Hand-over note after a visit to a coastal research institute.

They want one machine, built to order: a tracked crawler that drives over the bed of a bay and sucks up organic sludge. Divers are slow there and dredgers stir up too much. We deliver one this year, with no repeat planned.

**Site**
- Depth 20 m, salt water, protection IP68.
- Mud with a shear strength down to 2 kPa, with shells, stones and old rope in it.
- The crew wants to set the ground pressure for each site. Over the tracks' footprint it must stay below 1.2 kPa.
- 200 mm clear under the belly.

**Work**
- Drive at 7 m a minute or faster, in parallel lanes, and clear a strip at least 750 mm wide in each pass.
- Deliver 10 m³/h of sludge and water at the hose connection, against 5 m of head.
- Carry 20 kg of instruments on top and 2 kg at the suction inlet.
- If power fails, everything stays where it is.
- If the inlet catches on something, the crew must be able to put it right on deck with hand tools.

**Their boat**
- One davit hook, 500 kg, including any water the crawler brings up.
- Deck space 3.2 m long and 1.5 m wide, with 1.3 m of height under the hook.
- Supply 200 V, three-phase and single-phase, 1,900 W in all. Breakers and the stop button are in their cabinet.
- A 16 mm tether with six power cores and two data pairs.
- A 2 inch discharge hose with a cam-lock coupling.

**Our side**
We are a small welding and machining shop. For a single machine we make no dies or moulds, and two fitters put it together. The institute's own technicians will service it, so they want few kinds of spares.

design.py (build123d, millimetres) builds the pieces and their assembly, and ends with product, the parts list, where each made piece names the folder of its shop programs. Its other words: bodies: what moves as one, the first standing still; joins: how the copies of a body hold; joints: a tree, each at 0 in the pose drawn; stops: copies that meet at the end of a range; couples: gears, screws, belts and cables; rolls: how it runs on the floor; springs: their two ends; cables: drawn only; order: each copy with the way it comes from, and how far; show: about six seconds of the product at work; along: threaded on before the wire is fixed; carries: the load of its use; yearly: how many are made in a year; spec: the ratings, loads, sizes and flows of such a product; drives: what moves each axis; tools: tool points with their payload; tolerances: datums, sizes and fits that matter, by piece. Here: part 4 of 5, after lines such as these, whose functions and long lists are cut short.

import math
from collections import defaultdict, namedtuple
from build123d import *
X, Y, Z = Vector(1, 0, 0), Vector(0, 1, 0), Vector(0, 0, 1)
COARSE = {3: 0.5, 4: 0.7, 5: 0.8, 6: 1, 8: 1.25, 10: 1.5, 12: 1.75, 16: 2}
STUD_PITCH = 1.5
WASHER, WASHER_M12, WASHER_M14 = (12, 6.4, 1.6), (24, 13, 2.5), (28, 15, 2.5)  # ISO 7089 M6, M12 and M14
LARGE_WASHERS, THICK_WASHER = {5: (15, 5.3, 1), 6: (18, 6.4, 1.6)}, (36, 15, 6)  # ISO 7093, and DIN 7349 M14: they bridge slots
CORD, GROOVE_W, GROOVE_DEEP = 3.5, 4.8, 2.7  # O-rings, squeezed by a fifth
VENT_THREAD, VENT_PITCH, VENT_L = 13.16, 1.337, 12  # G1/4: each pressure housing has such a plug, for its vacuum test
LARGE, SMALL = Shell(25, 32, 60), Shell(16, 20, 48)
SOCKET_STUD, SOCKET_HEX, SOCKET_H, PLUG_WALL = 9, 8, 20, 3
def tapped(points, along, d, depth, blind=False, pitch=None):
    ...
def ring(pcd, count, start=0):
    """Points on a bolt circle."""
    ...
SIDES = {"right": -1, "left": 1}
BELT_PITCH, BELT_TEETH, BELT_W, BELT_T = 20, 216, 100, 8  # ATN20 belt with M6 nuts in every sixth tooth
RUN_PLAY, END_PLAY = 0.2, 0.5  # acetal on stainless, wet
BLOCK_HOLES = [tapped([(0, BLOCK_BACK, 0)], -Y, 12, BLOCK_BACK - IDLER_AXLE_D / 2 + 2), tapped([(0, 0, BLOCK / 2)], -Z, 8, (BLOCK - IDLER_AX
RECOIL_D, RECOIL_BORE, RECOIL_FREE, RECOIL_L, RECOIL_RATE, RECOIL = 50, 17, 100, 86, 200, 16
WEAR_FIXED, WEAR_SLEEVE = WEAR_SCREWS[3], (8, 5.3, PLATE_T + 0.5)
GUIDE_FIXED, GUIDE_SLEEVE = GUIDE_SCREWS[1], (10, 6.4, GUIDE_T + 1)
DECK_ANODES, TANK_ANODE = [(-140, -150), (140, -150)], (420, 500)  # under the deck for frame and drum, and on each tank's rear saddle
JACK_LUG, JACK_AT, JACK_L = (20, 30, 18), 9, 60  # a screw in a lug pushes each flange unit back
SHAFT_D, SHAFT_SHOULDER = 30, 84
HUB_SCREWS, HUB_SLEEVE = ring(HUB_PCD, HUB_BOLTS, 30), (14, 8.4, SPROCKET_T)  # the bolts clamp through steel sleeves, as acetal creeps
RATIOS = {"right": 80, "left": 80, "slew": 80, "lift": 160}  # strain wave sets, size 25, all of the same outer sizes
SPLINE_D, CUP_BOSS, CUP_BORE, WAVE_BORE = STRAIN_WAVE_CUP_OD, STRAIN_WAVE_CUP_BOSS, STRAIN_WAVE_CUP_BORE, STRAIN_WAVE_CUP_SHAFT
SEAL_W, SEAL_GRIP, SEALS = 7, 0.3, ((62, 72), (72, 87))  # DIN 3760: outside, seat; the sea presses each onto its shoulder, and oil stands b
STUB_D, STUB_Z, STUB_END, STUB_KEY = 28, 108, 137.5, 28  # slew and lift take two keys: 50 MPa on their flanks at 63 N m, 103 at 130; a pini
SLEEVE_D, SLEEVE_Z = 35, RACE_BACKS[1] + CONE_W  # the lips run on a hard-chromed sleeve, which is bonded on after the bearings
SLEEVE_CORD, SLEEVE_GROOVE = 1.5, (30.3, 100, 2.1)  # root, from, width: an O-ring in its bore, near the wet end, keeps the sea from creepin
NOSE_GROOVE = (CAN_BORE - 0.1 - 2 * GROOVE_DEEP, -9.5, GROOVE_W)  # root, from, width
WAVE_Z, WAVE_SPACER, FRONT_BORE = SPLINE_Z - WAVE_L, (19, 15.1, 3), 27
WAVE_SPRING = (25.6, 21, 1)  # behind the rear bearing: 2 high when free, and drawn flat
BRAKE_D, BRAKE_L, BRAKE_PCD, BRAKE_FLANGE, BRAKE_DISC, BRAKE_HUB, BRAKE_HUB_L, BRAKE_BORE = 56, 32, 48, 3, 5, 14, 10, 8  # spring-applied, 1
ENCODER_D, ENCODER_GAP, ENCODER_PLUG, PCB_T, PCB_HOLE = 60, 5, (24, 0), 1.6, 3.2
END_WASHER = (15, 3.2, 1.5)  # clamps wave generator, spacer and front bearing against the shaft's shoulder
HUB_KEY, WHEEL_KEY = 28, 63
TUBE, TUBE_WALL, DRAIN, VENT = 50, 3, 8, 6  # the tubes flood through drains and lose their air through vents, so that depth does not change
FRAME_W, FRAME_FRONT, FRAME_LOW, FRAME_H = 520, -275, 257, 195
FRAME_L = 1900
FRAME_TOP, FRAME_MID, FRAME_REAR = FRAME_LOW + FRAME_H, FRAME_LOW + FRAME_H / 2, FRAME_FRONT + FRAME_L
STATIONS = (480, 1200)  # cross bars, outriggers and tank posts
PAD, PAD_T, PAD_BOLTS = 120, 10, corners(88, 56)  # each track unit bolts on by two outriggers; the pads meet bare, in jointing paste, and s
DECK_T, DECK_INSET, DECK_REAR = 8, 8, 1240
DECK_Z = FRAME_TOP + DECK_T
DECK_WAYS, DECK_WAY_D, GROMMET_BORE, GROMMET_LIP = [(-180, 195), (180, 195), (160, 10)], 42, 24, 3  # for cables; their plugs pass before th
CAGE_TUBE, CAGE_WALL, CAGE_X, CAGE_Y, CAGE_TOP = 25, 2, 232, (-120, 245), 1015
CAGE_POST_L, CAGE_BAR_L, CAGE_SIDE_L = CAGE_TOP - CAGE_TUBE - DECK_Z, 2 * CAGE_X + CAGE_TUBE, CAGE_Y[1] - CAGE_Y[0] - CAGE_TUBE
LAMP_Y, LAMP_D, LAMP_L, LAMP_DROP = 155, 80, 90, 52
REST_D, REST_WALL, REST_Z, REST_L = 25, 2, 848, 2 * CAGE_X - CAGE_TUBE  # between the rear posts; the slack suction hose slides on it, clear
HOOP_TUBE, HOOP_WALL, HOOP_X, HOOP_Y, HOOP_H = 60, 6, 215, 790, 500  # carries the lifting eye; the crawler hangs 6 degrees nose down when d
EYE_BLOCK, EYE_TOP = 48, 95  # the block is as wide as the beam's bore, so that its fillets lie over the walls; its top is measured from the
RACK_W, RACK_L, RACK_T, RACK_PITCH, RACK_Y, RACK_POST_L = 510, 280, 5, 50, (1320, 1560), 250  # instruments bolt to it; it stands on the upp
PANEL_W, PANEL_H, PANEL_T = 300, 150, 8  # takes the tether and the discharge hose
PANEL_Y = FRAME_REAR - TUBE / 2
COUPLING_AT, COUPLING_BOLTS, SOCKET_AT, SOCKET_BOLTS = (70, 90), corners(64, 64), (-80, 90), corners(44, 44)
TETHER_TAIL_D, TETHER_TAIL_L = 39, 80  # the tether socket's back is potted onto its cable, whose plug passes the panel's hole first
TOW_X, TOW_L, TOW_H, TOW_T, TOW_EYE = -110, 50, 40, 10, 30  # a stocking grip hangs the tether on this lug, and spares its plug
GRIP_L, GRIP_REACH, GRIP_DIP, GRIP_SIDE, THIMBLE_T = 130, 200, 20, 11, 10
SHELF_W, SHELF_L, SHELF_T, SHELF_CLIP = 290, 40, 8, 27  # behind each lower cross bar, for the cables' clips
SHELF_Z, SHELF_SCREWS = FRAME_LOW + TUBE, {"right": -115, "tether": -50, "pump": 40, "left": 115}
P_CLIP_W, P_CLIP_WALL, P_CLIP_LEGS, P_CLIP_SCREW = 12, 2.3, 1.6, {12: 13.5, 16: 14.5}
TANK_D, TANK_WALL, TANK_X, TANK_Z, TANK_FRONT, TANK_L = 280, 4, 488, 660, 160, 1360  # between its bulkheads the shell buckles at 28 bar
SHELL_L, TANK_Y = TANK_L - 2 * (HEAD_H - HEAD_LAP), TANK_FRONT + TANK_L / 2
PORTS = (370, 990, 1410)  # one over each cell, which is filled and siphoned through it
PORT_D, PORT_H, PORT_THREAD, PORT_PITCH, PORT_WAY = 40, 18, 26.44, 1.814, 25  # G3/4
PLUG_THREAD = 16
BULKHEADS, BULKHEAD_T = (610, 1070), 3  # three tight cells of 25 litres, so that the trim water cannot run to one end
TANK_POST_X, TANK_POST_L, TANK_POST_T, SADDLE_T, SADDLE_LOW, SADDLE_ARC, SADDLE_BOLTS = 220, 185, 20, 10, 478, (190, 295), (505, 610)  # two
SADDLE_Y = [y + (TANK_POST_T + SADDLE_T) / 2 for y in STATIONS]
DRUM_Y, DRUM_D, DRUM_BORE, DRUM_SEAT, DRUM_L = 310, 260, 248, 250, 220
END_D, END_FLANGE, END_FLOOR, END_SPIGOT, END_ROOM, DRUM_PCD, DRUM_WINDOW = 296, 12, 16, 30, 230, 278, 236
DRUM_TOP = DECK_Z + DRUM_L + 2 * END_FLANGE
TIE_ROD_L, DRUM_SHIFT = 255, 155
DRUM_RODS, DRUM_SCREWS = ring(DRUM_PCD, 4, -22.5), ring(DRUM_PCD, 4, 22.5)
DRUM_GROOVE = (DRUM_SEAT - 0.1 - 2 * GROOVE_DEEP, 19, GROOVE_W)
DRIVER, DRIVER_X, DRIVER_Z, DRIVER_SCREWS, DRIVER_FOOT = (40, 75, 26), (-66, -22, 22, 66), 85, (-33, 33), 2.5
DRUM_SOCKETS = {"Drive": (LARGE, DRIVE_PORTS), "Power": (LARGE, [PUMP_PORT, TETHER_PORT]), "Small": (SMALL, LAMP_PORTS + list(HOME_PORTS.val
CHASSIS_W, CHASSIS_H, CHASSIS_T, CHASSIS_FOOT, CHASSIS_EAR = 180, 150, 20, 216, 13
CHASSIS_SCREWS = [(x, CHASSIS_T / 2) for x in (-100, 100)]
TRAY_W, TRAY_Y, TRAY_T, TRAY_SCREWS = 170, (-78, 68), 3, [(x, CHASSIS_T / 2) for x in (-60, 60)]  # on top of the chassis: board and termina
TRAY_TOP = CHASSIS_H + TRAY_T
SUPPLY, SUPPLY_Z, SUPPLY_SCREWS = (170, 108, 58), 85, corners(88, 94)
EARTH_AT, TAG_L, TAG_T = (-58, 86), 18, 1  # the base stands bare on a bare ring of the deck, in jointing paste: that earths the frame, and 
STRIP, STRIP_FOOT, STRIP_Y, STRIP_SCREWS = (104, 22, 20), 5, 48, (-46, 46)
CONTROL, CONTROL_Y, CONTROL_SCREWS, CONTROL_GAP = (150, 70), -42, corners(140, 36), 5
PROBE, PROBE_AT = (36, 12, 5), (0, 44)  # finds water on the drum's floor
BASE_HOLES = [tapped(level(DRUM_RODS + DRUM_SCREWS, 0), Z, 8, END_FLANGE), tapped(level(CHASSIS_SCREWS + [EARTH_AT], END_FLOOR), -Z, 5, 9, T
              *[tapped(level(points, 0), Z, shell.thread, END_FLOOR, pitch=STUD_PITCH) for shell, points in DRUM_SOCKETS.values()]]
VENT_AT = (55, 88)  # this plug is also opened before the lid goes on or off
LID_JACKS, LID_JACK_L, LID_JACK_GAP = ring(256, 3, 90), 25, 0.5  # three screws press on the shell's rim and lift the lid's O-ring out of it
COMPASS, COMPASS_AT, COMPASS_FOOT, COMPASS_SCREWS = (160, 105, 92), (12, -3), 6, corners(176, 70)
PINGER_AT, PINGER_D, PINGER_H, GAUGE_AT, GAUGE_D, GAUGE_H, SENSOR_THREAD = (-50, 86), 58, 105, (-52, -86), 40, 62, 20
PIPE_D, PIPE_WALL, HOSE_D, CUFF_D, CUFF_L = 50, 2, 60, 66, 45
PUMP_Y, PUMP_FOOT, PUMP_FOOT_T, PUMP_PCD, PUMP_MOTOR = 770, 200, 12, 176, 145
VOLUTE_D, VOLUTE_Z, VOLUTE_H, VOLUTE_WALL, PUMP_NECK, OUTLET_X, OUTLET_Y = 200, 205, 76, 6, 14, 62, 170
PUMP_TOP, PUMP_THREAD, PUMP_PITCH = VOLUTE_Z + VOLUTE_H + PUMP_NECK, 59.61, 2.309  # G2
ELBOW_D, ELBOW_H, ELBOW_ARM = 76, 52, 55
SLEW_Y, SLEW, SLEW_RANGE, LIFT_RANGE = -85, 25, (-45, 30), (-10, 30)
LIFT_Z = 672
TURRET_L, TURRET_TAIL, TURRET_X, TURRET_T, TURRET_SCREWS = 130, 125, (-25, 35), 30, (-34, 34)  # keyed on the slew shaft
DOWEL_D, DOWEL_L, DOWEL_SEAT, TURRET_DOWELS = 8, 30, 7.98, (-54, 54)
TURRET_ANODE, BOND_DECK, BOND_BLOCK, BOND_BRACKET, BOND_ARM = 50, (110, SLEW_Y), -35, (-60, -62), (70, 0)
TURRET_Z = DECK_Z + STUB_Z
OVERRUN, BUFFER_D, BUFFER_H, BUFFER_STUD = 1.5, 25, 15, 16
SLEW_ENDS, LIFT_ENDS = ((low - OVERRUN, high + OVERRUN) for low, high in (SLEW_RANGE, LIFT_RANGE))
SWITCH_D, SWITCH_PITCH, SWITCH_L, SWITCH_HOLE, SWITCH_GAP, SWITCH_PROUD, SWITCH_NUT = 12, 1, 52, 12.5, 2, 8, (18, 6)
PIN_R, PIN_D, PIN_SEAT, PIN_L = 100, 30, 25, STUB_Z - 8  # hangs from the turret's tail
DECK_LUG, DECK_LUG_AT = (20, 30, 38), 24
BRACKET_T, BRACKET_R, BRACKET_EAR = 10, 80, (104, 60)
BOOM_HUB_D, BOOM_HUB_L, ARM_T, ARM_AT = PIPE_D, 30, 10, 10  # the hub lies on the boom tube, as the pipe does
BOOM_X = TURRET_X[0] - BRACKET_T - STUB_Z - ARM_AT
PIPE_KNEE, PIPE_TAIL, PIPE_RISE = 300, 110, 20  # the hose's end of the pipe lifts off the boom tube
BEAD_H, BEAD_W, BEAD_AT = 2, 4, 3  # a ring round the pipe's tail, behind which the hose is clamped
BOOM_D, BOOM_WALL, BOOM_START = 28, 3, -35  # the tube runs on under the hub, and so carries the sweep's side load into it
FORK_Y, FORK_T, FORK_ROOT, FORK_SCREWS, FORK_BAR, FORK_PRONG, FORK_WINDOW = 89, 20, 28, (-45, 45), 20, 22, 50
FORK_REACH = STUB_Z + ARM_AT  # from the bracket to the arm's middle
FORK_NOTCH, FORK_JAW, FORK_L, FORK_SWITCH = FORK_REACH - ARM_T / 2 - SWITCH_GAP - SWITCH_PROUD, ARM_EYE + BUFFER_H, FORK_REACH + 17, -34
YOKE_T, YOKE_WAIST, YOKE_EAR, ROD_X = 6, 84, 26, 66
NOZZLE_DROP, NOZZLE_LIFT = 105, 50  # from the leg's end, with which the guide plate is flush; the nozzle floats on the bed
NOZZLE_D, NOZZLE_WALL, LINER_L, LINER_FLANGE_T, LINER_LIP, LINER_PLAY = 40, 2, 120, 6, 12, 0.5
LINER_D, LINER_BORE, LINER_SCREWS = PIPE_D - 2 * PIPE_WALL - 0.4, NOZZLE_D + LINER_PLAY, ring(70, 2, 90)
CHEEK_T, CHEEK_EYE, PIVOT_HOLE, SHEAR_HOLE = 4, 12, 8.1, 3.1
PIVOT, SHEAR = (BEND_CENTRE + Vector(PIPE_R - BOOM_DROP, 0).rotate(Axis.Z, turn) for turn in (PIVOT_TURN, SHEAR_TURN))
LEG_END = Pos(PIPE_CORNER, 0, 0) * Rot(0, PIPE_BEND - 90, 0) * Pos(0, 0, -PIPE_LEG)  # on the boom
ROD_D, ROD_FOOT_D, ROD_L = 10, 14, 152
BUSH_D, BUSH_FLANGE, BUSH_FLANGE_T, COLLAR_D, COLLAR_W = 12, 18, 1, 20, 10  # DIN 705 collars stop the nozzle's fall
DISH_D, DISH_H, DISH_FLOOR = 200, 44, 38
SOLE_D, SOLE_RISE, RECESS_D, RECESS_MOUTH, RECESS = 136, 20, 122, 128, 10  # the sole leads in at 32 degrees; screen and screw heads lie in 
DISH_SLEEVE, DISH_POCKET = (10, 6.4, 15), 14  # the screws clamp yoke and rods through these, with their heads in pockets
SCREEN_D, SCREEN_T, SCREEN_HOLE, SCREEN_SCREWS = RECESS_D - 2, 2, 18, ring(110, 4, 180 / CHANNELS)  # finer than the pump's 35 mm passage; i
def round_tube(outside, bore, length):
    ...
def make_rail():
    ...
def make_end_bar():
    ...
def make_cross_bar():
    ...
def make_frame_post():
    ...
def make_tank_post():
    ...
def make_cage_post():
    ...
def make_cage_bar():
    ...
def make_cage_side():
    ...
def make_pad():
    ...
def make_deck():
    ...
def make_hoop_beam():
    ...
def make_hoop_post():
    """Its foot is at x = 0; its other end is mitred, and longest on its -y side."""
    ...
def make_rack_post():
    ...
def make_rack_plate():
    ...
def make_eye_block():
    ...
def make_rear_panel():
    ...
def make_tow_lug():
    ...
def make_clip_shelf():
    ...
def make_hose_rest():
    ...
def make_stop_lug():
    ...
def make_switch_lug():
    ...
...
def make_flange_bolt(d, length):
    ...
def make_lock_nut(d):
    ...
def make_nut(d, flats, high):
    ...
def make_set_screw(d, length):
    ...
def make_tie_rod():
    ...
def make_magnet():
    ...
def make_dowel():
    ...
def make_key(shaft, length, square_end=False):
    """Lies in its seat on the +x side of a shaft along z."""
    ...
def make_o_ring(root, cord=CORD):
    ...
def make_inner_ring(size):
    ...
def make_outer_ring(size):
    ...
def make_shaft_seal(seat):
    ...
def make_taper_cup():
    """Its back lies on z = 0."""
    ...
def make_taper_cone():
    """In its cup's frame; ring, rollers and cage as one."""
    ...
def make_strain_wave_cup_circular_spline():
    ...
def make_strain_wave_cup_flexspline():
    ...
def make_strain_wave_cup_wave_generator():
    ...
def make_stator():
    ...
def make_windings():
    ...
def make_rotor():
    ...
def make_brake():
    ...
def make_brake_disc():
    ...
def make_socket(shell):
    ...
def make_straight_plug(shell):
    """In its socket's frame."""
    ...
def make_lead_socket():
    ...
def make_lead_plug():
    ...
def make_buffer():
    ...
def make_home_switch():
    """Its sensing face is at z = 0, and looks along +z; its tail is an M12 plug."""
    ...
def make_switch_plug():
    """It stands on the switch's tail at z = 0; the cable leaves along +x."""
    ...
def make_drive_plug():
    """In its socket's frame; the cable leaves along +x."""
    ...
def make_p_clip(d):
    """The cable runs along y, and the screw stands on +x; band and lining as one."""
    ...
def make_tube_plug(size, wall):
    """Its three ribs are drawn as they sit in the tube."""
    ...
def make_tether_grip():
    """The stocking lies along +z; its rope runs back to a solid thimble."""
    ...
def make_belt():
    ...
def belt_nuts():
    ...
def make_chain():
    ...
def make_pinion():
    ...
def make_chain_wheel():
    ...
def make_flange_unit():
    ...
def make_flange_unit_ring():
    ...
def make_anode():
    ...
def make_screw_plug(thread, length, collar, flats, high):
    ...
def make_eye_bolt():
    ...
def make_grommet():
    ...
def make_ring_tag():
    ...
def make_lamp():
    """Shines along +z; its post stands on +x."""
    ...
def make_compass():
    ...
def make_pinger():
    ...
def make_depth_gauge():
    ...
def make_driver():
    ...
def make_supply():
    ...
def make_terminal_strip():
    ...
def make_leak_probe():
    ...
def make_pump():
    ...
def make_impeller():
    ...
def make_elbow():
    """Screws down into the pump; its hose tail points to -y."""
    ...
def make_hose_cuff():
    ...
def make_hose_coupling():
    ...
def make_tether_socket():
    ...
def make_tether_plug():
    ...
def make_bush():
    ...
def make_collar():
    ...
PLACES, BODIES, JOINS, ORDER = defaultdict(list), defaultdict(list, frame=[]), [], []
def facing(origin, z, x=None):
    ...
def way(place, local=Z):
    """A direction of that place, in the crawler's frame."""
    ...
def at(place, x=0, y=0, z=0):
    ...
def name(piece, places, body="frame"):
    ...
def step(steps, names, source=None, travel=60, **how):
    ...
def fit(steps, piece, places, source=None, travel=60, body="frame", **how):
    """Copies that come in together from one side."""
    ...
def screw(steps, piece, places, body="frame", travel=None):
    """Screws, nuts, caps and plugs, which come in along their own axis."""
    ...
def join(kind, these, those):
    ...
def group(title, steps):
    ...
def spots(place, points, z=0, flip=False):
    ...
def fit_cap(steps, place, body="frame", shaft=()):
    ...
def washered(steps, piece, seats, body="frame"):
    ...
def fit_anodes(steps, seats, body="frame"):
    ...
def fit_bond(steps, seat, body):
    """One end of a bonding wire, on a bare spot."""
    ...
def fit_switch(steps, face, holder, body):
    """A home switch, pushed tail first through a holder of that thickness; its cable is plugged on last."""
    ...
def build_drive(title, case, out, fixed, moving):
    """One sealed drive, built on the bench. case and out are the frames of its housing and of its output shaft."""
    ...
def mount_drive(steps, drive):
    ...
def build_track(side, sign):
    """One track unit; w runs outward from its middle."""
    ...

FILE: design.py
def build_frame():
    s, inset = [], TUBE / 2
    posts_y = (FRAME_FRONT + inset, STATIONS[0], HOOP_Y, STATIONS[1], FRAME_REAR - inset)  # those under the hoop share its pull between the rails
    post_x = (inset - FRAME_W / 2, FRAME_W / 2 - inset)
    tiers = []
    for z in (FRAME_LOW + inset, FRAME_TOP - inset):
        rails = fit(s, "Rail", [Pos(x, FRAME_FRONT + FRAME_L / 2, z) * Rot(0, 0, turn) for x, turn in zip(post_x, (-90, 90))], Z if tiers else None, 60)
        ends = fit(s, "End bar", [Pos(0, posts_y[0], z), Pos(0, posts_y[-1], z) * Rot(0, 0, 180)], Z, 60)
        bars = fit(s, "Cross bar", [Pos(0, y, z) * Rot(0, 0, 180) for y in STATIONS], Z, 60)
        join("weld", rails, ends + bars)
        tiers.append(rails)
        if len(tiers) == 1:
            for bar, shelf in zip(bars, fit(s, "Clip shelf", [Pos(0, y + inset, SHELF_Z) for y in STATIONS], Z, 30)):
                join("weld", [bar], [shelf])
            posts = fit(s, "Frame post", [facing((x, y, FRAME_MID), Y if y > FRAME_FRONT + FRAME_L / 2 else -Y, Z) for x in post_x for y in posts_y], Z, 30)
    for k, sign in enumerate(SIDES.values()):
        pair = [tier[k] for tier in tiers]
        join("weld", pair, posts[5 * k:5 * k + 5] + fit(s, "Pad", [facing((sign * FRAME_W / 2, y, FRAME_MID), sign * X, Y) for y in STATIONS], sign * X, 30))
    deck = fit(s, "Deck", [Pos(0, 0, FRAME_TOP)], Z, 30)
    join("weld", deck, rails + ends[:1] + bars)
    join("weld", ends[1:], fit(s, "Rear panel", [facing((0, PANEL_Y, FRAME_TOP), -Y, X)], Z, 30) + fit(s, "Tow lug", [TOW], Y, 30))
    join("weld", deck, fit(s, "Tank post", [facing((sign * TANK_POST_X, y, DECK_Z + TANK_POST_L / 2), Y, Z) for sign in SIDES.values() for y in STATIONS], Z, 30))
    join("weld", deck, fit(s, "Stop lug", SLEW_STOPS, Z, 30) + fit(s, "Switch lug", [SLEW_HOME], Z, 30))
    hoop_posts = fit(s, "Hoop post", [facing((sign * HOOP_X, HOOP_Y, DECK_Z), -sign * Y, Z) for sign in SIDES.values()], Z, 30)
    hoop_beam = fit(s, "Hoop beam", [facing((0, HOOP_Y, DECK_Z + HOOP_H), Y, X)], Z, 30)
    join("weld", hoop_posts, deck + hoop_beam)
    join("weld", hoop_beam, fit(s, "Eye block", [Pos(0, HOOP_Y, DECK_Z + HOOP_H)], Z, 30))
    rack_posts = fit(s, "Rack post", [facing((x, y, FRAME_TOP + RACK_POST_L / 2), -Y, Z) for x in post_x for y in RACK_Y], Z, 30)
    join("weld", rails[:1], rack_posts[:2])
    join("weld", rails[1:], rack_posts[2:])
    join("weld", fit(s, "Rack plate", [Pos(0, sum(RACK_Y) / 2, FRAME_TOP + RACK_POST_L)], Z, 30), rack_posts)
    cage_posts = fit(s, "Cage post", [facing((sign * CAGE_X, y, DECK_Z + CAGE_POST_L / 2), -Y, Z) for y in CAGE_Y for sign in SIDES.values()], Z, 30)
    cage_bars = fit(s, "Cage bar", [Pos(0, y, CAGE_TOP - CAGE_TUBE / 2) for y in CAGE_Y], Z, 30)
    join("weld", deck, cage_posts)
    join("weld", cage_bars[:1], cage_posts[:2])
    join("weld", cage_bars[1:] + fit(s, "Hose rest", [Pos(0, CAGE_Y[1], REST_Z)], Y, 30), cage_posts[2:])
    cage_sides = fit(s, "Cage side", [Pos(sign * CAGE_X, sum(CAGE_Y) / 2, CAGE_TOP - CAGE_TUBE / 2) * Rot(0, 0, 90) for sign in SIDES.values()], Z, 30)
    join("weld", cage_bars, cage_sides)
    for tube, sleeve in zip(cage_sides, fit(s, "Lamp sleeve", [Pos(sign * CAGE_X, LAMP_Y, CAGE_TOP - CAGE_TUBE) for sign in SIDES.values()], Z, 30)):
        join("weld", [tube], [sleeve])
    for sign in SIDES.values():
        for bar, y in zip(cage_bars, CAGE_Y):
            join("press", [bar], screw(s, f"Tube plug {CAGE_TUBE}", [facing((sign * CAGE_BAR_L / 2, y, CAGE_TOP - CAGE_TUBE / 2), sign * X, Y)]))
    return s


def build_tank(side, sign):
    s, centre = [], Pos(sign * TANK_X, 0, TANK_Z)
    shell = fit(s, "Tank shell", [centre * Pos(0, TANK_Y, 0)])
    for y, end in zip(BULKHEADS, (-Y, Y)):
        join("weld", shell, fit(s, "Bulkhead", [centre * facing((0, y, 0), end, X)], end, 460))  # all round, from the open end
    for end, pole in ((-Y, TANK_FRONT), (Y, TANK_FRONT + TANK_L)):
        join("weld", shell, fit(s, "Tank head", [centre * facing((0, pole, 0), -end)], end, 30))
    ports = [centre * Pos(0, y, TANK_D / 2) for y in PORTS]
    join("weld", shell, screw(s, "Tank port", ports))
    join("weld", shell, fit(s, "Saddle", [Pos(0, y, 0) * Rot(0, 0, 90 - 90 * sign) for y in SADDLE_Y], (-sign * X - Z).normalized(), 60))
    screw(s, "Tank plug", [p * Pos(0, 0, PORT_H) for p in ports])
    fit_anodes(s, [facing((sign * TANK_ANODE[0], SADDLE_Y[1] + SADDLE_T / 2, TANK_ANODE[1]), Y, X)])
    return group(f"{side} tank", s)


def build_drum():
    s = []
    floor = fit(s, "Drum base", [DRUM])
    for kind, (_, points) in DRUM_SOCKETS.items():
        screw(s, f"{kind} socket", spots(DRUM, points, flip=True))
    fit(s, "Drum O-ring", [DRUM * Pos(0, 0, DRUM_GROOVE[1] + GROOVE_W / 2)], Z, 20)
    screw(s, "Earth tag", spots(FLOOR, [EARTH_AT]))
    screw(s, "Cap screw M5x8", spots(FLOOR, [EARTH_AT], TAG_T))
    join("glue", floor, screw(s, "Leak probe", spots(FLOOR, [PROBE_AT])))
    fit(s, "Chassis", [FLOOR], Z, 40)
    screw(s, "Cap screw M5x20", spots(FLOOR, CHASSIS_SCREWS, CHASSIS_EAR))
    back, face = FLOOR * facing((0, CHASSIS_T, SUPPLY_Z), Y, X), FLOOR * facing((0, 0, 0), -Y, X)
    fit(s, "Power supply", [back], Y, 80)
    screw(s, "Cap screw M4x25", spots(face, [(x, SUPPLY_Z + z) for x, z in SUPPLY_SCREWS]))
    fit(s, "Servo driver", spots(face, [(x, DRIVER_Z) for x in DRIVER_X]), -Y, 90)
    screw(s, "Cap screw M3x8", spots(face, [(x, DRIVER_Z + z) for x in DRIVER_X for z in DRIVER_SCREWS], DRIVER_FOOT))
    screw(s, "Board tray", [FLOOR * Pos(0, 0, CHASSIS_H)])
    screw(s, "Cap screw M5x12", spots(FLOOR, TRAY_SCREWS, TRAY_TOP))
    screw(s, "Terminal strip", [FLOOR * Pos(0, STRIP_Y, TRAY_TOP)])
    screw(s, "Cap screw M3x10", spots(FLOOR, [(x, STRIP_Y) for x in STRIP_SCREWS], TRAY_TOP + STRIP_FOOT))
    feet = [(x, CONTROL_Y + y) for x, y in CONTROL_SCREWS]
    screw(s, "Spacer M3x5", spots(FLOOR, feet, TRAY_TOP))
    screw(s, "Control board", [FLOOR * Pos(0, CONTROL_Y, TRAY_TOP + CONTROL_GAP)])
    screw(s, "Cap screw M3x12", spots(FLOOR, feet, TRAY_TOP + CONTROL_GAP + PCB_T))
    base = group("drum base", s)

    s, lid = [], Pos(0, DRUM_Y, DRUM_TOP)
    fit(s, "Drum lid", [lid * Rot(180, 0, 0)])
    fit(s, "Drum O-ring", [lid * Pos(0, 0, -DRUM_GROOVE[1] - GROOVE_W / 2)], -Z, 20)
    screw(s, "Pinger", spots(lid, [PINGER_AT]))
    screw(s, "Depth gauge", spots(lid, [GAUGE_AT]))
    screw(s, "Compass", spots(lid, [COMPASS_AT]))
    screw(s, "Cap screw M5x12", spots(lid * Pos(*COMPASS_AT), COMPASS_SCREWS, COMPASS_FOOT))
    screw(s, "Cap screw M5x25", spots(lid, LID_JACKS, LID_JACK_L + LID_JACK_GAP - END_FLANGE))
    top = group("drum lid", s)

    s = []
    step(s, base)
    fit(s, "Drum shell", [DRUM * Pos(0, 0, END_FLANGE)], Z, 220)
    screw(s, "Tie rod", spots(DRUM, DRUM_RODS, TIE_ROD_L + 1))
    step(s, top, Z, 40)
    screw(s, "Lock nut M8", spots(lid, DRUM_RODS))
    screw(s, "Vent plug", spots(lid, [VENT_AT]))
    return group("drum", s)


def build_boom():
    s = []
    hub = fit(s, "Boom hub", [LIFT_OUT * Pos(0, 0, STUB_Z)], body="boom")
    arm = fit(s, "Boom arm", [BOOM], way(LIFT_OUT), 40, "boom")
    tube = fit(s, "Boom tube", [BOOM], -Z, 40, "boom")
    pipe = fit(s, "Boom pipe", [BOOM], Z, 40, "boom")
    join("weld", pipe, fit(s, "Hose bead", [PIPE_END * Pos(0, 0, BEAD_AT)], -way(PIPE_END), 15, "boom"))
    join("weld", arm, hub + tube + pipe)
    join("weld", tube, pipe)  # stitched on both sides
    join("weld", tube, hub)
    fit_bond(s, BONDS["arm"], "boom")

    w = []
    leg = fit(w, "Nozzle leg", [LEG], body="boom")
    plate = fit(w, "Guide plate", [LEG], -way(LEG), 30, "boom")
    cheeks = fit(w, "Leg cheek", [LEG * Pos(0, side * (BOOM_D + CHEEK_T) / 2, 0) for side in (-1, 1)], way(LEG), 30, "boom")
    join("weld", leg, plate + cheeks)
    join("weld", plate, cheeks)
    step(s, group("leg", w), -way(LEG), 60)
    for spot, d, length in ((PIVOT, 8, 50), (SHEAR, 3, 45)):
        screw(s, f"Cap screw M{d}x{length}", [LEG * facing((spot.X, BOOM_D / 2 + CHEEK_T, spot.Y), Y)], "boom")
        screw(s, f"Lock nut M{d}", [LEG * facing((spot.X, -BOOM_D / 2 - CHEEK_T, spot.Y), -Y)], "boom")
    rods = [(-ROD_X, 0), (ROD_X, 0)]
    bushes = screw(s, "Guide bush", spots(LEG, rods), "boom")
    join("snap", plate, bushes)
    fit(s, "Nozzle liner", [LEG], -way(LEG), LINER_L + 5, "boom")
    screw(s, "Cap screw M5x12", spots(LEG, LINER_SCREWS, -LINER_FLANGE_T, True), "boom")

    n, floor = [], LEG * Pos(0, 0, -NOZZLE_DROP - YOKE_T)
    nozzle_yoke = fit(n, "Nozzle yoke", [floor], body="nozzle")
    join("weld", nozzle_yoke, fit(n, "Nozzle tube", [floor], way(LEG), 20, "nozzle"))
    dish = fit(n, "Nozzle dish", [floor * Pos(0, 0, -DISH_FLOOR)], -way(LEG), 30, "nozzle")
    screw(n, "Sleeve M6x15", spots(floor, rods, flip=True), "nozzle")
    guide_rods = screw(n, "Guide rod", spots(floor, rods, YOKE_T), "nozzle")
    washered(n, "Cap screw M6x35", spots(floor, rods, -DISH_SLEEVE[2], True), "nozzle")
    screen = floor * Pos(0, 0, RECESS - DISH_FLOOR - SCREEN_T)
    fit(n, "Screen", [screen], -way(LEG), 20, "nozzle")
    screw(n, "Cap screw M5x16", spots(screen, SCREEN_SCREWS, flip=True), "nozzle")
    step(s, group("nozzle", n), -way(LEG), LINER_L + LINER_LIP + 10)
    seats = [p * Rot(0, 0, 90) for p in spots(LEG, rods, YOKE_T + BUSH_FLANGE_T)]
    collars = screw(s, "Collar", seats, "nozzle", 50)
    screw(s, "Set screw M6x8", [p * facing(((ROD_D - RUN_PLAY) / 2 + 8, 0, COLLAR_W / 2), X) for p in seats], "nozzle")
    return {"group": group("boom", s), "arm": arm, "pipe": pipe, "dish": dish[0], "down": collars[:1] + bushes[:1], "up": guide_rods[:1] + bushes[:1]}


def under_pin(slew):
    """The place on the deck under the stop pin, at that slew."""
    return Pos(0, SLEW_Y, DECK_Z) * Rot(0, 0, SLEW + slew) * Pos(0, PIN_R, 0)


DRUM = Pos(0, DRUM_Y, DECK_Z)
FLOOR = DRUM * Pos(0, 0, END_FLOOR)

PUMP = Pos(0, PUMP_Y, DECK_Z)
TURRET = Pos(0, SLEW_Y, 0) * Rot(0, 0, SLEW)
LIFT_CASE, LIFT_OUT = (TURRET * facing((TURRET_X[0] - BRACKET_T, 0, LIFT_Z), -X, side) for side in (Y, -Y))
BOOM = TURRET * Pos(BOOM_X, 0, LIFT_Z) * Rot(0, 0, -90)
LEG = BOOM * LEG_END
PIPE_END = BOOM * Pos(PIPE_KNEE, 0, 0) * Rot(0, PIPE_RISE, 0) * facing((-PIPE_TAIL, 0, 0), X)
FORK = TURRET * Pos(TURRET_X[0] - BRACKET_T, FORK_Y, LIFT_Z)
SLEW_STOPS = [under_pin(end) * Rot(0, 0, turn) * Pos(-PIN_D / 2 - BUFFER_H - DECK_LUG[0] / 2, 0, 0) for end, turn in zip(SLEW_ENDS, (180, 0))]  # each looks along its x at the pin
SLEW_HOME = under_pin(SLEW_RANGE[0]) * Rot(0, 0, -90) * Pos(-PIN_D / 2 - SWITCH_GAP - SWITCH_PROUD - DECK_LUG[0] / 2, 0, 0)
SWITCHES = {"slew": SLEW_HOME * facing((DECK_LUG[0] / 2 + SWITCH_PROUD, 0, DECK_LUG_AT), X, Y), "lift": FORK * facing((-FORK_NOTCH - SWITCH_PROUD, 0, FORK_SWITCH), -X, Y)}
BONDS = {"deck": Pos(*BOND_DECK, DECK_Z) * Rot(0, 0, -90), "block": TURRET * facing((TURRET_X[1], BOND_BLOCK, TURRET_Z + TURRET_T / 2), X, -Y),
         "bracket": TURRET * facing((TURRET_X[0] - BRACKET_T, BOND_BRACKET[0], LIFT_Z + BOND_BRACKET[1]), -X, -Y), "arm": BOOM * facing((BOND_ARM[0], ARM_T / 2, BOND_ARM[1]), Y, X)}
PANEL = facing((0, PANEL_Y + PANEL_T / 2, FRAME_TOP), Y, -X)
COUPLING, SOCKET = (PANEL * Pos(-x, z, 0) for x, z in (COUPLING_AT, SOCKET_AT))
TOW = Pos(TOW_X, FRAME_REAR, FRAME_TOP - TUBE / 2)
GRIP = TOW * Pos((TOW_T + THIMBLE_T) / 2 + GRIP_SIDE, TOW_EYE, 0) * Rot(-90 - GRIP_DIP, 0, 0) * Pos(0, 0, GRIP_REACH)
CLIPS = {(title, y): (d, Pos(SHELF_SCREWS[title], y + TUBE / 2 + SHELF_CLIP, SHELF_Z) * Rot(0, 0, 180 * (SHELF_SCREWS[title] < 0)) * Pos(-P_CLIP_SCREW[d], 0, 0))
         for title, d, stations in (("right", 12, STATIONS[:1]), ("left", 12, STATIONS[:1]), ("pump", 12, STATIONS[:1]), ("tether", 16, STATIONS)) for y in stations}
LAMPS = [facing((sign * CAGE_X, LAMP_Y, CAGE_TOP - CAGE_TUBE - LAMP_DROP), -Y, Z) for sign in SIDES.values()]
HOSE_ENDS = [("boom", PIPE_END), ("frame", PUMP * facing((0, -ELBOW_ARM - CUFF_L, PUMP_TOP + ELBOW_H), Y)),
             ("frame", PUMP * facing((OUTLET_X, OUTLET_Y, VOLUTE_Z + VOLUTE_H / 2), -Y)), ("frame", COUPLING * Pos(0, 0, -PANEL_T - 10 - CUFF_L))]

MAIN = build_frame()
TRACKS = {side: build_track(side, sign) for side, sign in SIDES.items()}
for side, sign in SIDES.items():
    step(MAIN, TRACKS[side]["group"], sign * X, 100)
    pads = [facing((sign * FRAME_W / 2, y, FRAME_MID), -sign * X, Y) for y in STATIONS]
    screw(MAIN, "Bolt M10x35", [p for pad in pads for p in spots(pad, PAD_BOLTS)], travel=2 * TUBE)
    screw(MAIN, "Lock nut M10", [p for pad in pads for p in spots(pad, PAD_BOLTS, -2 * PAD_T, True)])

fit_anodes(MAIN, [facing((x, y, FRAME_TOP), -Z, Y) for x, y in DECK_ANODES])
SLEW_BUFFERS = [screw(MAIN, "Buffer", [lug * facing((DECK_LUG[0] / 2, 0, DECK_LUG_AT), X)])[0] for lug in SLEW_STOPS]
fit_switch(MAIN, SWITCHES["slew"], DECK_LUG[0], "frame")
fit_bond(MAIN, BONDS["deck"], "frame")
join("snap", ["Deck-1"], fit(MAIN, "Grommet", spots(Location(), DECK_WAYS, FRAME_TOP), Z, 20))
for d, clip in CLIPS.values():
    screw(MAIN, f"P-clip {d}", [clip])
screw(MAIN, "Cap screw M5x8", [clip * Pos(P_CLIP_SCREW[d], 0, P_CLIP_LEGS) for d, clip in CLIPS.values()])
step(MAIN, build_drum(), path=[[0, 0, 30], [0, DRUM_SHIFT, 0], [0, 0, 560]])
screw(MAIN, "Cap screw M8x20", spots(DRUM, DRUM_SCREWS, -DECK_T, True))
for kind, (_, points) in DRUM_SOCKETS.items():
    screw(MAIN, f"{kind} cable plug", spots(DRUM, points, flip=True))
PUMP_PARTS = name("Pump", [PUMP]) + name("Pump impeller", [PUMP], "impeller")
step(MAIN, PUMP_PARTS, path=[[0, 0, 10], [0, 260, 0], [0, 0, 300]])
screw(MAIN, "Cap screw M8x20", spots(PUMP, ring(PUMP_PCD, 4), -DECK_T, True))
ELBOW = screw(MAIN, "Suction elbow", [PUMP * Pos(0, 0, PUMP_TOP)])

DRIVES = {side: TRACKS[side]["drive"] for side in SIDES}
DRIVES["slew"] = build_drive("slew", Pos(0, SLEW_Y, DECK_Z) * Rot(0, 0, 90), TURRET * Pos(0, 0, DECK_Z), "frame", "turret")
DRIVES["lift"] = build_drive("lift", LIFT_CASE, LIFT_OUT, "turret", "boom")
mount_drive(MAIN, DRIVES["slew"])
TURRET_UNIT = []
BLOCKS = fit(TURRET_UNIT, "Turret block", [TURRET * Pos(0, 0, TURRET_Z)], body="turret")
STOP_PINS = fit(TURRET_UNIT, "Stop pin", [TURRET * Pos(0, PIN_R, TURRET_Z)], -Z, 40, "turret")
fit_cap(TURRET_UNIT, [TURRET * Pos(0, PIN_R, TURRET_Z + TURRET_T)], "turret")
fit_anodes(TURRET_UNIT, [TURRET * facing((TURRET_X[1], TURRET_ANODE, TURRET_Z + TURRET_T / 2), X, Y)], "turret")
fit_bond(TURRET_UNIT, BONDS["block"], "turret")
step(MAIN, group("turret", TURRET_UNIT), path=[[0, 0, 140], [0, -400, 0]])
fit_cap(MAIN, [TURRET * Pos(0, 0, TURRET_Z + TURRET_T)], "turret", DRIVES["slew"]["shaft"])
LIFT_UNIT = []
BRACKETS = fit(LIFT_UNIT, "Lift bracket", [TURRET * Pos(TURRET_X[0] - BRACKET_T / 2, 0, LIFT_Z)], body="turret")
mount_drive(LIFT_UNIT, DRIVES["lift"])
fit(LIFT_UNIT, "Stop fork", [FORK], way(LIFT_CASE), 30, "turret")
screw(LIFT_UNIT, "Bolt M10x25", [FORK * facing((BRACKET_T, 0, z), X, Y) for z in FORK_SCREWS], "turret")
fit_switch(LIFT_UNIT, SWITCHES["lift"], FORK_BAR, "turret")
fit_bond(LIFT_UNIT, BONDS["bracket"], "turret")
LIFT_BUFFERS = [screw(LIFT_UNIT, "Buffer", [FORK * facing((-FORK_REACH, 0, up * FORK_JAW), -up * Z)], "turret")[0] for up in (-1, 1)]
step(MAIN, group("lift unit", LIFT_UNIT), path=[list(5 * way(LIFT_CASE)), [0, 0, 30], [0, -400, 0]])
screw(MAIN, "Bolt M10x25", [TURRET * facing((TURRET_X[0] - BRACKET_T, y, TURRET_Z + TURRET_T / 2), -X, Y) for y in TURRET_SCREWS], "turret")
DOWELS = [TURRET * facing((TURRET_X[0] - BRACKET_T + DOWEL_L, y, TURRET_Z + TURRET_T / 2), -X, Y) for y in TURRET_DOWELS]
join("press", BLOCKS + BRACKETS, screw(MAIN, "Dowel pin 8x30", DOWELS, "turret"))
SUCTION = build_boom()
step(MAIN, SUCTION["group"], way(LIFT_OUT), 32)
fit_cap(MAIN, [LIFT_OUT * Pos(0, 0, STUB_Z + BOOM_HUB_L)], "boom", DRIVES["lift"]["shaft"])
for drive in DRIVES.values():
    screw(MAIN, "Drive plug", [drive["plug"]], drive["fixed"])

FITTINGS = []
for piece, place, bolts in (("Hose coupling", COUPLING, COUPLING_BOLTS), ("Tether socket", SOCKET, SOCKET_BOLTS)):
    FITTINGS += screw(MAIN, piece, [place], travel=TETHER_TAIL_L + 20)
    screw(MAIN, "Cap screw M6x16", spots(place, bolts, 8))
screw(MAIN, "Tether plug", [SOCKET * Pos(0, 0, 12)])
fit(MAIN, "Tether grip", [GRIP], X, 20)
screw(MAIN, "Bolt M10x35", [TOW * facing((TOW_T / 2 + THIMBLE_T, TOW_EYE, 0), X, Y)])
screw(MAIN, "Lock nut M10", [TOW * facing((-TOW_T / 2, TOW_EYE, 0), -X, Y)])
for (body, end), tail in zip(HOSE_ENDS, SUCTION["pipe"] + ELBOW + PUMP_PARTS[:1] + FITTINGS[:1]):
    join("clamp", [tail], fit(MAIN, "Hose cuff", [end], -way(end), CUFF_L + 3, body))
fit(MAIN, "Lamp", LAMPS, -Z, 30)
screw(MAIN, "Cap screw M8x35", [Pos(sign * CAGE_X, LAMP_Y, CAGE_TOP) for sign in SIDES.values()])
screw(MAIN, "Eye bolt", [Pos(0, HOOP_Y, DECK_Z + HOOP_H + EYE_TOP) * Rot(0, 0, -30)], travel=35)
for side, sign in SIDES.items():
    step(MAIN, build_tank(side, sign), sign * X, 120)
    for y in SADDLE_Y:
        heads = [facing((sign * TANK_POST_X, y + SADDLE_T / 2, z), Y, X) for z in SADDLE_BOLTS]
        screw(MAIN, "Bolt M10x45", heads)
        screw(MAIN, "Lock nut M10", [p * Pos(0, 0, -SADDLE_T - TANK_POST_T) * Rot(180, 0, 0) for p in heads])
ORDER += MAIN


def copies(piece, part):
    return [place * part for place in PLACES[piece]]


if __name__ == "__main__":
    assembly = Compound(children=[
        *copies("Rail", make_rail()),  # Rail
        *copies("End bar", make_end_bar()),  # End bar
        *copies("Cross bar", make_cross_bar()),  # Cross bar
        *copies("Frame post", make_frame_post()),  # Frame post
        *copies("Pad", make_pad()),  # Pad
        *copies("Deck", make_deck()),  # Deck
        *copies("Rear panel", make_rear_panel()),  # Rear panel
        *copies("Tank post", make_tank_post()),  # Tank post
        *copies("Hoop post", make_hoop_post()),  # Hoop post
        *copies("Hoop beam", make_hoop_beam()),  # Hoop beam
        *copies("Rack post", make_rack_post()),  # Rack post
        *copies("Rack plate", make_rack_plate()),  # Rack plate
        *copies("Eye block", make_eye_block()),  # Eye block
        *copies("Cage post", make_cage_post()),  # Cage post
        *copies("Cage bar", make_cage_bar()),  # Cage bar
        *copies("Cage side", make_cage_side()),  # Cage side
        *copies("Lamp sleeve", make_lamp_sleeve()),  # Lamp sleeve
        *copies("Tow lug", make_tow_lug()),  # Tow lug
        *copies("Clip shelf", make_clip_shelf()),  # Clip shelf
        *copies("Hose rest", make_hose_rest()),  # Hose rest
        *copies("Stop lug", make_stop_lug()),  # Stop lug
        *copies("Switch lug", make_switch_lug()),  # Switch lug
        *copies("Tube plug 25", make_tube_plug(CAGE_TUBE, CAGE_WALL)),  # Tube plug 25
        *copies("Tube plug 50", make_tube_plug(TUBE, TUBE_WALL)),  # Tube plug 50
        *copies("P-clip 12", make_p_clip(12)),  # P-clip 12
        *copies("P-clip 16", make_p_clip(16)),  # P-clip 16
        *copies("Rotor shaft", make_rotor_shaft()),  # Rotor shaft
        *copies("Motor rotor", make_rotor()),  # Motor rotor
        *copies("Bearing 6002 inner ring", make_inner_ring("6002")),  # Bearing 6002 inner ring
        *copies("Bearing 6002 outer ring", make_outer_ring("6002")),  # Bearing 6002 outer ring
        *copies("Bearing 6000 inner ring", make_inner_ring("6000")),  # Bearing 6000 inner ring
        *copies("Bearing 6000 outer ring", make_outer_ring("6000")),  # Bearing 6000 outer ring
        *copies("Motor housing", make_motor_housing()),  # Motor housing
        *copies("Bearing retainer", make_bearing_retainer()),  # Bearing retainer
        *copies("Generator spacer", round_tube(*WAVE_SPACER)),  # Generator spacer
        *copies("Motor stator", make_stator()),  # Motor stator
        *copies("Motor windings", make_windings()),  # Motor windings
        *copies("Wave spring", round_tube(*WAVE_SPRING)),  # Wave spring
        *copies("Motor lid", make_motor_lid()),  # Motor lid
        *copies("Lead socket", make_lead_socket()),  # Lead socket
        *copies("Lead plug", make_lead_plug()),  # Lead plug
        *copies("Brake", make_brake()),  # Brake
        *copies("Brake disc", make_brake_disc()),  # Brake disc
        *copies("Encoder magnet", make_magnet()),  # Encoder magnet
        *copies("Spacer M3x5", round_tube(6, PCB_HOLE, ENCODER_GAP)),  # Spacer M3x5
        *copies("Encoder board", make_encoder_board()),  # Encoder board
        *copies("Wave generator", make_strain_wave_cup_wave_generator()),  # Wave generator
        *copies("End washer", round_tube(*END_WASHER)),  # End washer
        *copies("Drive nose", make_drive_nose()),  # Drive nose
        *copies("Bearing 32006 cone", make_taper_cone()),  # Bearing 32006 cone
        *copies("Bearing 32006 cup", make_taper_cup()),  # Bearing 32006 cup
        *copies("Output shaft", make_output_shaft()),  # Output shaft
        *copies("Cone spacer", make_cone_spacer()),  # Cone spacer
        *copies("Seal sleeve", make_seal_sleeve()),  # Seal sleeve
        *copies("Sleeve O-ring", make_o_ring(STUB_D, SLEEVE_CORD)),  # Sleeve O-ring
        *copies("Excluder", make_excluder()),  # Excluder
        *copies("Shaft seal 62", make_shaft_seal(62)),  # Shaft seal 62
        *copies("Shaft seal 72", make_shaft_seal(72)),  # Shaft seal 72
        *copies("Flexspline", make_strain_wave_cup_flexspline()),  # Flexspline
        *copies("Clamp ring", make_clamp_ring()),  # Clamp ring
        *copies("Circular spline", make_strain_wave_cup_circular_spline()),  # Circular spline
        *copies("Drive O-ring", make_o_ring(NOSE_GROOVE[0])),  # Drive O-ring
        *copies("Drive can", make_drive_can()),  # Drive can
        *copies("Drive socket", make_socket(LARGE)),  # Drive socket
        *copies("Drive plug", make_drive_plug()),  # Drive plug
        *copies("Sprocket hub", make_sprocket_hub()),  # Sprocket hub
        *copies("Sprocket", make_sprocket()),  # Sprocket
        *copies("Sleeve M8x25", round_tube(*HUB_SLEEVE)),  # Sleeve M8x25
        *copies("Track plate", make_track_plate()),  # Track plate
        *copies("Track web", make_track_web()),  # Track web
        *copies("Axle boss", make_axle_boss()),  # Axle boss
        *copies("Outrigger", make_outrigger()),  # Outrigger
        *copies("Tension lug", make_tension_lug()),  # Tension lug
        *copies("Jack lug", make_jack_lug()),  # Jack lug
        *copies("Spring seat", make_spring_seat()),  # Spring seat
        *copies("Spring sleeve", make_spring_sleeve()),  # Spring sleeve
        *copies("Recoil spring", round_tube(RECOIL_D, RECOIL_BORE, RECOIL_L)),  # Recoil spring
        *copies("Wear rail", make_wear_rail()),  # Wear rail
        *copies("Sleeve M5x8.5", round_tube(*WEAR_SLEEVE)),  # Sleeve M5x8.5
        *copies("Road axle", make_road_axle()),  # Road axle
        *copies("Tension block", make_tension_block()),  # Tension block
        *copies("Idler axle", make_idler_axle()),  # Idler axle
        *copies("Flange unit", make_flange_unit()),  # Flange unit
        *copies("Flange unit ring", make_flange_unit_ring()),  # Flange unit ring
        *copies("Drive shaft", make_drive_shaft()),  # Drive shaft
        *copies("Anode", make_anode()),  # Anode
        *copies("Guide strip", make_guide_strip()),  # Guide strip
        *copies("Sleeve M6x16", round_tube(*GUIDE_SLEEVE)),  # Sleeve M6x16
        *copies("Road wheel", make_road_wheel()),  # Road wheel
        *copies("Axle cap", make_axle_cap()),  # Axle cap
        *copies("Idler", make_idler()),  # Idler
        *copies("Chain wheel", make_chain_wheel()),  # Chain wheel
        *copies("Pinion", make_pinion()),  # Pinion
        *copies("Chain", make_chain()),  # Chain
        *copies("Guard post", make_guard_post()),  # Guard post
        *copies("Chain guard", make_chain_guard()),  # Chain guard
        *copies("Guard rim", make_guard_rim()),  # Guard rim
        *copies("Guard back", make_guard_back()),  # Guard back
        *copies("Guard spacer", make_guard_spacer()),  # Guard spacer
        *copies("Track belt", make_belt()),  # Track belt
        *copies("Slat", make_slat()),  # Slat
        *copies("Guide horn", make_guide_horn()),  # Guide horn
        *copies("Chassis", make_chassis()),  # Chassis
        *copies("Board tray", make_board_tray()),  # Board tray
        *copies("Power supply", make_supply()),  # Power supply
        *copies("Servo driver", make_driver()),  # Servo driver
        *copies("Control board", make_control_board()),  # Control board
        *copies("Drum base", make_drum_base()),  # Drum base
        *copies("Power socket", make_socket(LARGE)),  # Power socket
        *copies("Small socket", make_socket(SMALL)),  # Small socket
        *copies("Drive cable plug", make_straight_plug(LARGE)),  # Drive cable plug
        *copies("Power cable plug", make_straight_plug(LARGE)),  # Power cable plug
        *copies("Small cable plug", make_straight_plug(SMALL)),  # Small cable plug
        *copies("Drum O-ring", make_o_ring(DRUM_GROOVE[0])),  # Drum O-ring
        *copies("Terminal strip", make_terminal_strip()),  # Terminal strip
        *copies("Earth tag", make_ring_tag()),  # Earth tag
        *copies("Bonding eye", make_ring_tag()),  # Bonding eye
        *copies("Grommet", make_grommet()),  # Grommet
        *copies("Leak probe", make_leak_probe()),  # Leak probe
        *copies("Drum lid", make_drum_lid()),  # Drum lid
        *copies("Vent plug", make_screw_plug(VENT_THREAD, VENT_L, 18, 13, 9)),  # Vent plug
        *copies("Pinger", make_pinger()),  # Pinger
        *copies("Depth gauge", make_depth_gauge()),  # Depth gauge
        *copies("Compass", make_compass()),  # Compass
        *copies("Drum shell", make_drum_shell()),  # Drum shell
        *copies("Tie rod", make_tie_rod()),  # Tie rod
        *copies("Pump", make_pump()),  # Pump
        *copies("Pump impeller", make_impeller()),  # Pump impeller
        *copies("Suction elbow", make_elbow()),  # Suction elbow
        *copies("Lift can", make_drive_can()),  # Lift can
        *copies("Lift circular spline", make_strain_wave_cup_circular_spline()),  # Lift circular spline
        *copies("Lift flexspline", make_strain_wave_cup_flexspline()),  # Lift flexspline
        *copies("Lift wave generator", make_strain_wave_cup_wave_generator()),  # Lift wave generator
        *copies("Turret block", make_turret_block()),  # Turret block
        *copies("Lift bracket", make_lift_bracket()),  # Lift bracket
        *copies("Stop pin", make_stop_pin()),  # Stop pin
        *copies("Stop fork", make_stop_fork()),  # Stop fork
        *copies("Buffer", make_buffer()),  # Buffer
        *copies("Home switch", make_home_switch()),  # Home switch
        *copies("Switch plug", make_switch_plug()),  # Switch plug
        *copies("Switch nut", make_nut(SWITCH_D, *SWITCH_NUT)),  # Switch nut
        *copies("Boom hub", make_boom_hub()),  # Boom hub
        *copies("Boom arm", make_boom_arm()),  # Boom arm
        *copies("Boom tube", make_boom_tube()),  # Boom tube
        *copies("Boom pipe", make_boom_pipe()),  # Boom pipe
        *copies("Hose bead", make_hose_bead()),  # Hose bead
        *copies("Nozzle leg", make_nozzle_leg()),  # Nozzle leg
        *copies("Leg cheek", make_leg_cheek()),  # Leg cheek
        *copies("Guide plate", make_guide_plate()),  # Guide plate
        *copies("Guide bush", make_bush()),  # Guide bush
        *copies("Nozzle liner", make_nozzle_liner()),  # Nozzle liner
        *copies("Nozzle yoke", make_nozzle_yoke()),  # Nozzle yoke
        *copies("Nozzle tube", make_nozzle_tube()),  # Nozzle tube
        *copies("Nozzle dish", make_nozzle_dish()),  # Nozzle dish
        *copies("Sleeve M6x15", round_tube(*DISH_SLEEVE)),  # Sleeve M6x15
        *copies("Screen", make_screen()),  # Screen
        *copies("Guide rod", make_guide_rod()),  # Guide rod
        *copies("Collar", make_collar()),  # Collar
        *copies("Hose coupling", make_hose_coupling()),  # Hose coupling
        *copies("Tether socket", make_tether_socket()),  # Tether socket
        *copies("Tether plug", make_tether_plug()),  # Tether plug
        *copies("Tether grip", make_tether_grip()),  # Tether grip
        *copies("Hose cuff", make_hose_cuff()),  # Hose cuff
        *copies("Lamp", make_lamp()),  # Lamp
        *copies("Eye bolt", make_eye_bolt()),  # Eye bolt
        *copies("Tank shell", make_tank_shell()),  # Tank shell
        *copies("Bulkhead", make_bulkhead()),  # Bulkhead
        *copies("Tank head", make_tank_head()),  # Tank head
        *copies("Tank port", make_tank_port()),  # Tank port
        *copies("Saddle", make_saddle()),  # Saddle
        *copies("Tank plug", make_screw_plug(PORT_THREAD, PLUG_THREAD, 32, 24, 14)),  # Tank plug
        *copies("Bolt M8x20", make_bolt(8, 20)),  # Bolt M8x20
        *copies("Bolt M8x60", make_bolt(8, JACK_L)),  # Bolt M8x60
        *copies("Bolt M10x25", make_bolt(10, 25)),  # Bolt M10x25
        *copies("Bolt M10x35", make_bolt(10, 35)),  # Bolt M10x35
        *copies("Bolt M10x45", make_bolt(10, 45)),  # Bolt M10x45
        *copies("Bolt M12x200", make_bolt(12, 200)),  # Bolt M12x200
        *copies("Bolt M14x55", make_bolt(14, 55)),  # Bolt M14x55
        *copies("Cap screw M3x8", make_cap_screw(3, 8)),  # Cap screw M3x8
        *copies("Cap screw M3x10", make_cap_screw(3, 10)),  # Cap screw M3x10
        *copies("Cap screw M3x12", make_cap_screw(3, 12)),  # Cap screw M3x12
        *copies("Cap screw M3x14", make_cap_screw(3, 14)),  # Cap screw M3x14
        *copies("Cap screw M3x45", make_cap_screw(3, 45)),  # Cap screw M3x45
        *copies("Cap screw M4x16", make_cap_screw(4, 16)),  # Cap screw M4x16
        *copies("Cap screw M4x25", make_cap_screw(4, 25)),  # Cap screw M4x25
        *copies("Cap screw M4x75", make_cap_screw(4, 75)),  # Cap screw M4x75
        *copies("Cap screw M5x8", make_cap_screw(5, 8)),  # Cap screw M5x8
        *copies("Cap screw M5x12", make_cap_screw(5, 12)),  # Cap screw M5x12
        *copies("Cap screw M5x16", make_cap_screw(5, 16)),  # Cap screw M5x16
        *copies("Cap screw M5x20", make_cap_screw(5, 20)),  # Cap screw M5x20
        *copies("Cap screw M5x25", make_cap_screw(5, LID_JACK_L)),  # Cap screw M5x25
        *copies("Cap screw M6x16", make_cap_screw(6, 16)),  # Cap screw M6x16
        *copies("Cap screw M6x20", make_cap_screw(6, 20)),  # Cap screw M6x20
        *copies("Cap screw M6x25", make_cap_screw(6, 25)),  # Cap screw M6x25
        *copies("Cap screw M6x30", make_cap_screw(6, 30)),  # Cap screw M6x30
        *copies("Cap screw M6x35", make_cap_screw(6, 35)),  # Cap screw M6x35
        *copies("Cap screw M6x140", make_cap_screw(6, 140)),  # Cap screw M6x140
        *copies("Cap screw M8x20", make_cap_screw(8, 20)),  # Cap screw M8x20
        *copies("Cap screw M8x35", make_cap_screw(8, 35)),  # Cap screw M8x35
        *copies("Cap screw M8x50", make_cap_screw(8, 50)),  # Cap screw M8x50
        *copies("Countersunk screw M5x30", make_sunk_screw(5, 30)),  # Countersunk screw M5x30
        *copies("Dowel pin 8x30", make_dowel()),  # Dowel pin 8x30
        *copies("Flange bolt M6x40", make_flange_bolt(6, 40)),  # Flange bolt M6x40
        *copies("Flange bolt M6x60", make_flange_bolt(6, 60)),  # Flange bolt M6x60
        *copies("Flange bolt M8x35", make_flange_bolt(8, 35)),  # Flange bolt M8x35
        *copies("Key 2x8", make_key(BRAKE_BORE, 8)),  # Key 2x8
        *copies("Key 4x10", make_key(WAVE_BORE, 10)),  # Key 4x10
        *copies("Key 8x28", make_key(SHAFT_D, HUB_KEY)),  # Key 8x28
        *copies("Key 8x63", make_key(SHAFT_D, WHEEL_KEY, square_end=True)),  # Key 8x63
        *copies("Lock nut M3", make_lock_nut(3)),  # Lock nut M3
        *copies("Lock nut M5", make_lock_nut(5)),  # Lock nut M5
        *copies("Lock nut M8", make_lock_nut(8)),  # Lock nut M8
        *copies("Lock nut M10", make_lock_nut(10)),  # Lock nut M10
        *copies("Lock nut M14", make_lock_nut(14)),  # Lock nut M14
        *copies("Nut M12", make_nut(12, HEX[12][0], HEX[12][2])),  # Nut M12
        *copies("Washer M6", round_tube(*WASHER)),  # Washer M6
        *copies("Washer M12", round_tube(*WASHER_M12)),  # Washer M12
        *copies("Washer M14", round_tube(*WASHER_M14)),  # Washer M14
        *copies("Large washer M5", round_tube(*LARGE_WASHERS[5])),  # Large washer M5
        *copies("Large washer M6", round_tube(*LARGE_WASHERS[6])),  # Large washer M6
        *copies("Thick washer M14", round_tube(*THICK_WASHER)),  # Thick washer M14
        *copies("Set screw M6x8", make_set_screw(6, 8)),  # Set screw M6x8
        *copies("Set screw M8x8", make_set_screw(8, 8)),  # Set screw M8x8
        *copies("Set screw M8x10", make_set_screw(8, 10)),  # Set screw M8x10
        *copies("Set screw M8x12", make_set_screw(8, 12)),  # Set screw M8x12
    ])


# ================================================================ product
ALU, SHEET, STEEL, ACETAL, NYLON = "aluminium 6061-T6", "aluminium 5052-H32", "stainless steel 316", "acetal (POM)", "PA6"
GREY, WHITE, YELLOW, NAVY, BLUE, DARK = "#a9b8d6 paint", "#eef0f0 paint", "#f7d917 paint", "#16306e paint", "#1c62c4 plastic", "#2a2f3c paint"
MADE = [
    (ALU, GREY, "Rail, End bar, Cross bar, Frame post, Pad, Deck, Rear panel, Tow lug, Clip shelf, Stop lug, Switch lug"),
    (ALU, WHITE, "Tank post, Hoop post, Hoop beam, Eye block, Rack post, Rack plate, Cage post, Cage bar, Cage side, Lamp sleeve, Hose rest, Drum lid, Drum base"),
    (ALU, NAVY, "Track plate, Track web, Axle boss, Outrigger, Tension lug, Jack lug"),
    (ALU, "#1c62c4 paint", "Drive can"),
    (ALU, DARK, "Turret block, Lift bracket, Stop pin, Stop fork, Tension block"),
    (ALU, "#73778a paint", "Drum shell"),
    (ALU, "aluminium", "Drive nose, Motor housing, Motor lid, Guard post, Guard spacer, Chassis"),
    (SHEET, "aluminium", "Chain guard, Guard rim, Guard back, Board tray"),
    (SHEET, YELLOW, "Tank shell, Tank head, Bulkhead, Tank port, Saddle"),
    (STEEL, "stainless steel", "Road axle, Idler axle, Spring seat, Spring sleeve, Drive shaft, Sprocket hub, Axle cap, Output shaft, Cone spacer, Rotor shaft, Bearing retainer, Clamp ring"),
    (STEEL, "stainless steel", "Boom hub, Boom arm, Boom tube, Boom pipe, Hose bead, Nozzle leg, Leg cheek, Guide plate, Nozzle yoke, Nozzle tube, Guide rod, Screen"),
    (STEEL, "chrome", "Seal sleeve"),
    (ACETAL, BLUE, "Idler, Road wheel, Sprocket, Nozzle dish"),
    (ACETAL, "black plastic", "Guide strip, Wear rail, Excluder"),
    (ACETAL, "white plastic", "Nozzle liner"),
    (NYLON, BLUE, "Guide horn"),
    ("teak", "#d9ad66 paint", "Slat"),
    ("FR4", "green plastic", "Control board, Encoder board"),
]


def threads(tables):
    """The tapped holes of a piece."""
    return [{"male": False, "d": h.d, "pitch": h.pitch, "from": list(p), "to": list(Vector(p) + h.along * h.depth)} for h in tables for p in h.points]


def stud(d, pitch, length):
    return [{"male": True, "d": d, "pitch": pitch, "from": [0, 0, 0], "to": [0, 0, -length]}]


def socket_threads(shell):
    return stud(shell.thread, STUD_PITCH, SOCKET_STUD) + [{"male": True, "d": shell.d, "pitch": STUD_PITCH, "from": [0, 0, SOCKET_H], "to": [0, 0, SOCKET_HEX]}]


def plug_threads(shell):
    return threads([tapped([(0, 0, SOCKET_HEX)], Z, shell.d, SOCKET_H - SOCKET_HEX, pitch=STUD_PITCH)])


def bought(what, material, finish, grams=None, **more):
    return {"bought": what, "material": material, "finish": finish, **({"grams": grams} if grams else {}), **more}


def fastener(piece):
    """Screws and nuts in A4 stainless, keys in duplex. Every screw goes in with removable threadlocker, which the joins name only on turning shafts."""
    kind, _, size = piece.rpartition(" ")
    if kind == "Key":
        return bought(f"parallel key DIN6885 A {size}, 450 MPa yield", "duplex stainless steel 1.4462", "stainless steel")
    if kind in ("Large washer", "Thick washer"):
        return bought(f"{kind.lower()} {'ISO7093' if kind == 'Large washer' else 'DIN7349'} {size}, A4", STEEL, "stainless steel")
    if kind == "Flange bolt":
        d, length = map(int, size[1:].split("x"))
        return bought(f"hexagon flange bolt DIN6921 {size}, A4", STEEL, "stainless steel", threads=stud(d, COARSE[d], length))
    standard = {"Cap screw": "ISO4762", "Bolt": "ISO4017", "Set screw": "ISO4026", "Washer": "ISO7089", "Lock nut": "ISO10511", "Nut": "ISO4032", "Countersunk screw": "ISO10642", "Dowel pin": "ISO2338"}.get(kind)
    return standard and bought(f"{standard} {size}", STEEL, "stainless steel")


MOTOR = "frameless torque motor 85 x 13, bore 51, 48 V, 1.4 N m, 2400 rpm, Hall sensors"
REDUCER = f"strain wave reducer, cup component set 25, {RATIOS['slew']} to 1, 63 N m"

LIFT_REDUCER = f"strain wave reducer, cup component set 25, {RATIOS['lift']} to 1, 67 N m"
OUTPUT_BEARING = "taper roller bearing 32006, 30 x 55 x 17"
BRAKE = "spring-applied brake 1 N m, 24 V, bore 8, with flange"
UNIT = "oval flanged bearing unit UCFL207, stainless insert with triple-lip seals, filled with marine grease by its nipple, in a cast stainless housing"
# A drive has 16 signal wires: encoder 8, Hall sensors 3, brake 2, leak probe 2, screen 1
CONTACTS = {"Drive": "3 x 25 A and 16 signal contacts", "Power": "6 x 600 V 15 A and 2 pairs", "Small": "4 x 5 A"}
LEAD_CONNECTOR = "keyed connector with latch, 3 x 25 A and 14 signal contacts"
SLUDGE_PUMP = "submersible vortex sludge pump on its motor, 200 V three-phase 750 W with thermal protector, 12 m3/h at 7 m, 30 m deep, G2 inlet, 50 mm barbed outlet"
BELT_THREADS = [{"male": False, "d": 6, "pitch": 1, "from": at(nut), "to": at(nut, z=-BELT_T)} for nut in belt_nuts()]
PIECES = {piece: {"folder": piece.lower().replace(" ", "_"), "material": material, "finish": finish} for material, finish, row in MADE for piece in row.split(", ")}
PIECES["Lift can"] = {**PIECES["Drive can"], "finish": DARK}
PIECES["Tension block"]["threads"], PIECES["Drum base"]["threads"] = threads(BLOCK_HOLES), threads(BASE_HOLES)
PIECES |= {piece: fastener(piece) for piece in PLACES if fastener(piece)}
PIECES |= {f"Bearing {size} {half} ring": {"bought": f"BEARING {size}"} for size in ("6000", "6002") for half in ("inner", "outer")}
PIECES |= {f"Shaft seal {d}": bought(f"rotary shaft seal for pressure, 5 bar, {SLEEVE_D} x {d} x {SEAL_W}, NBR, stainless spring", "rubber NBR", "black rubber") for d, _ in SEALS}
for kind, (shell, _) in DRUM_SOCKETS.items():
    PIECES[f"{kind} socket"] = bought(f"underwater bulkhead socket with pigtail, keyed, {CONTACTS[kind]}, M{shell.thread} stud with O-ring", STEEL, "stainless steel", 110 if shell is LARGE else 40, threads=socket_threads(shell))
    PIECES[f"{kind} cable plug"] = bought(f"underwater straight plug with locking sleeve, {CONTACTS[kind]}, moulded onto its cable", "polyurethane", "black plastic", 60 if shell is LARGE else 20, threads=plug_threads(shell))
PIECES |= {f"P-clip {d}": bought(f"stainless P-clip for a {d} mm cable, band {P_CLIP_W} wide, rubber-lined, M5", STEEL, "stainless steel", 8) for d in P_CLIP_SCREW}
PIECES |= {f"Tube plug {size}": bought(f"ribbed plug for square tube {size} x {size} x {wall}", "LDPE", "white plastic" if size == CAGE_TUBE else "black plastic") for size, wall in ((CAGE_TUBE, CAGE_WALL), (TUBE, TUBE_WALL))}
PIECES |= {f"Sleeve M{int(bore)}x{long}": bought(f"stainless spacer sleeve {outside} x {bore} x {long}", STEEL, "stainless steel") for outside, bore, long in (HUB_SLEEVE, DISH_SLEEVE, WEAR_SLEEVE, GUIDE_SLEEVE)}
PIECES |= {
    "Motor stator": bought(MOTOR, "laminated silicon steel", "steel", 164),
    "Motor windings": bought(MOTOR, "copper, potted", "copper", 168),
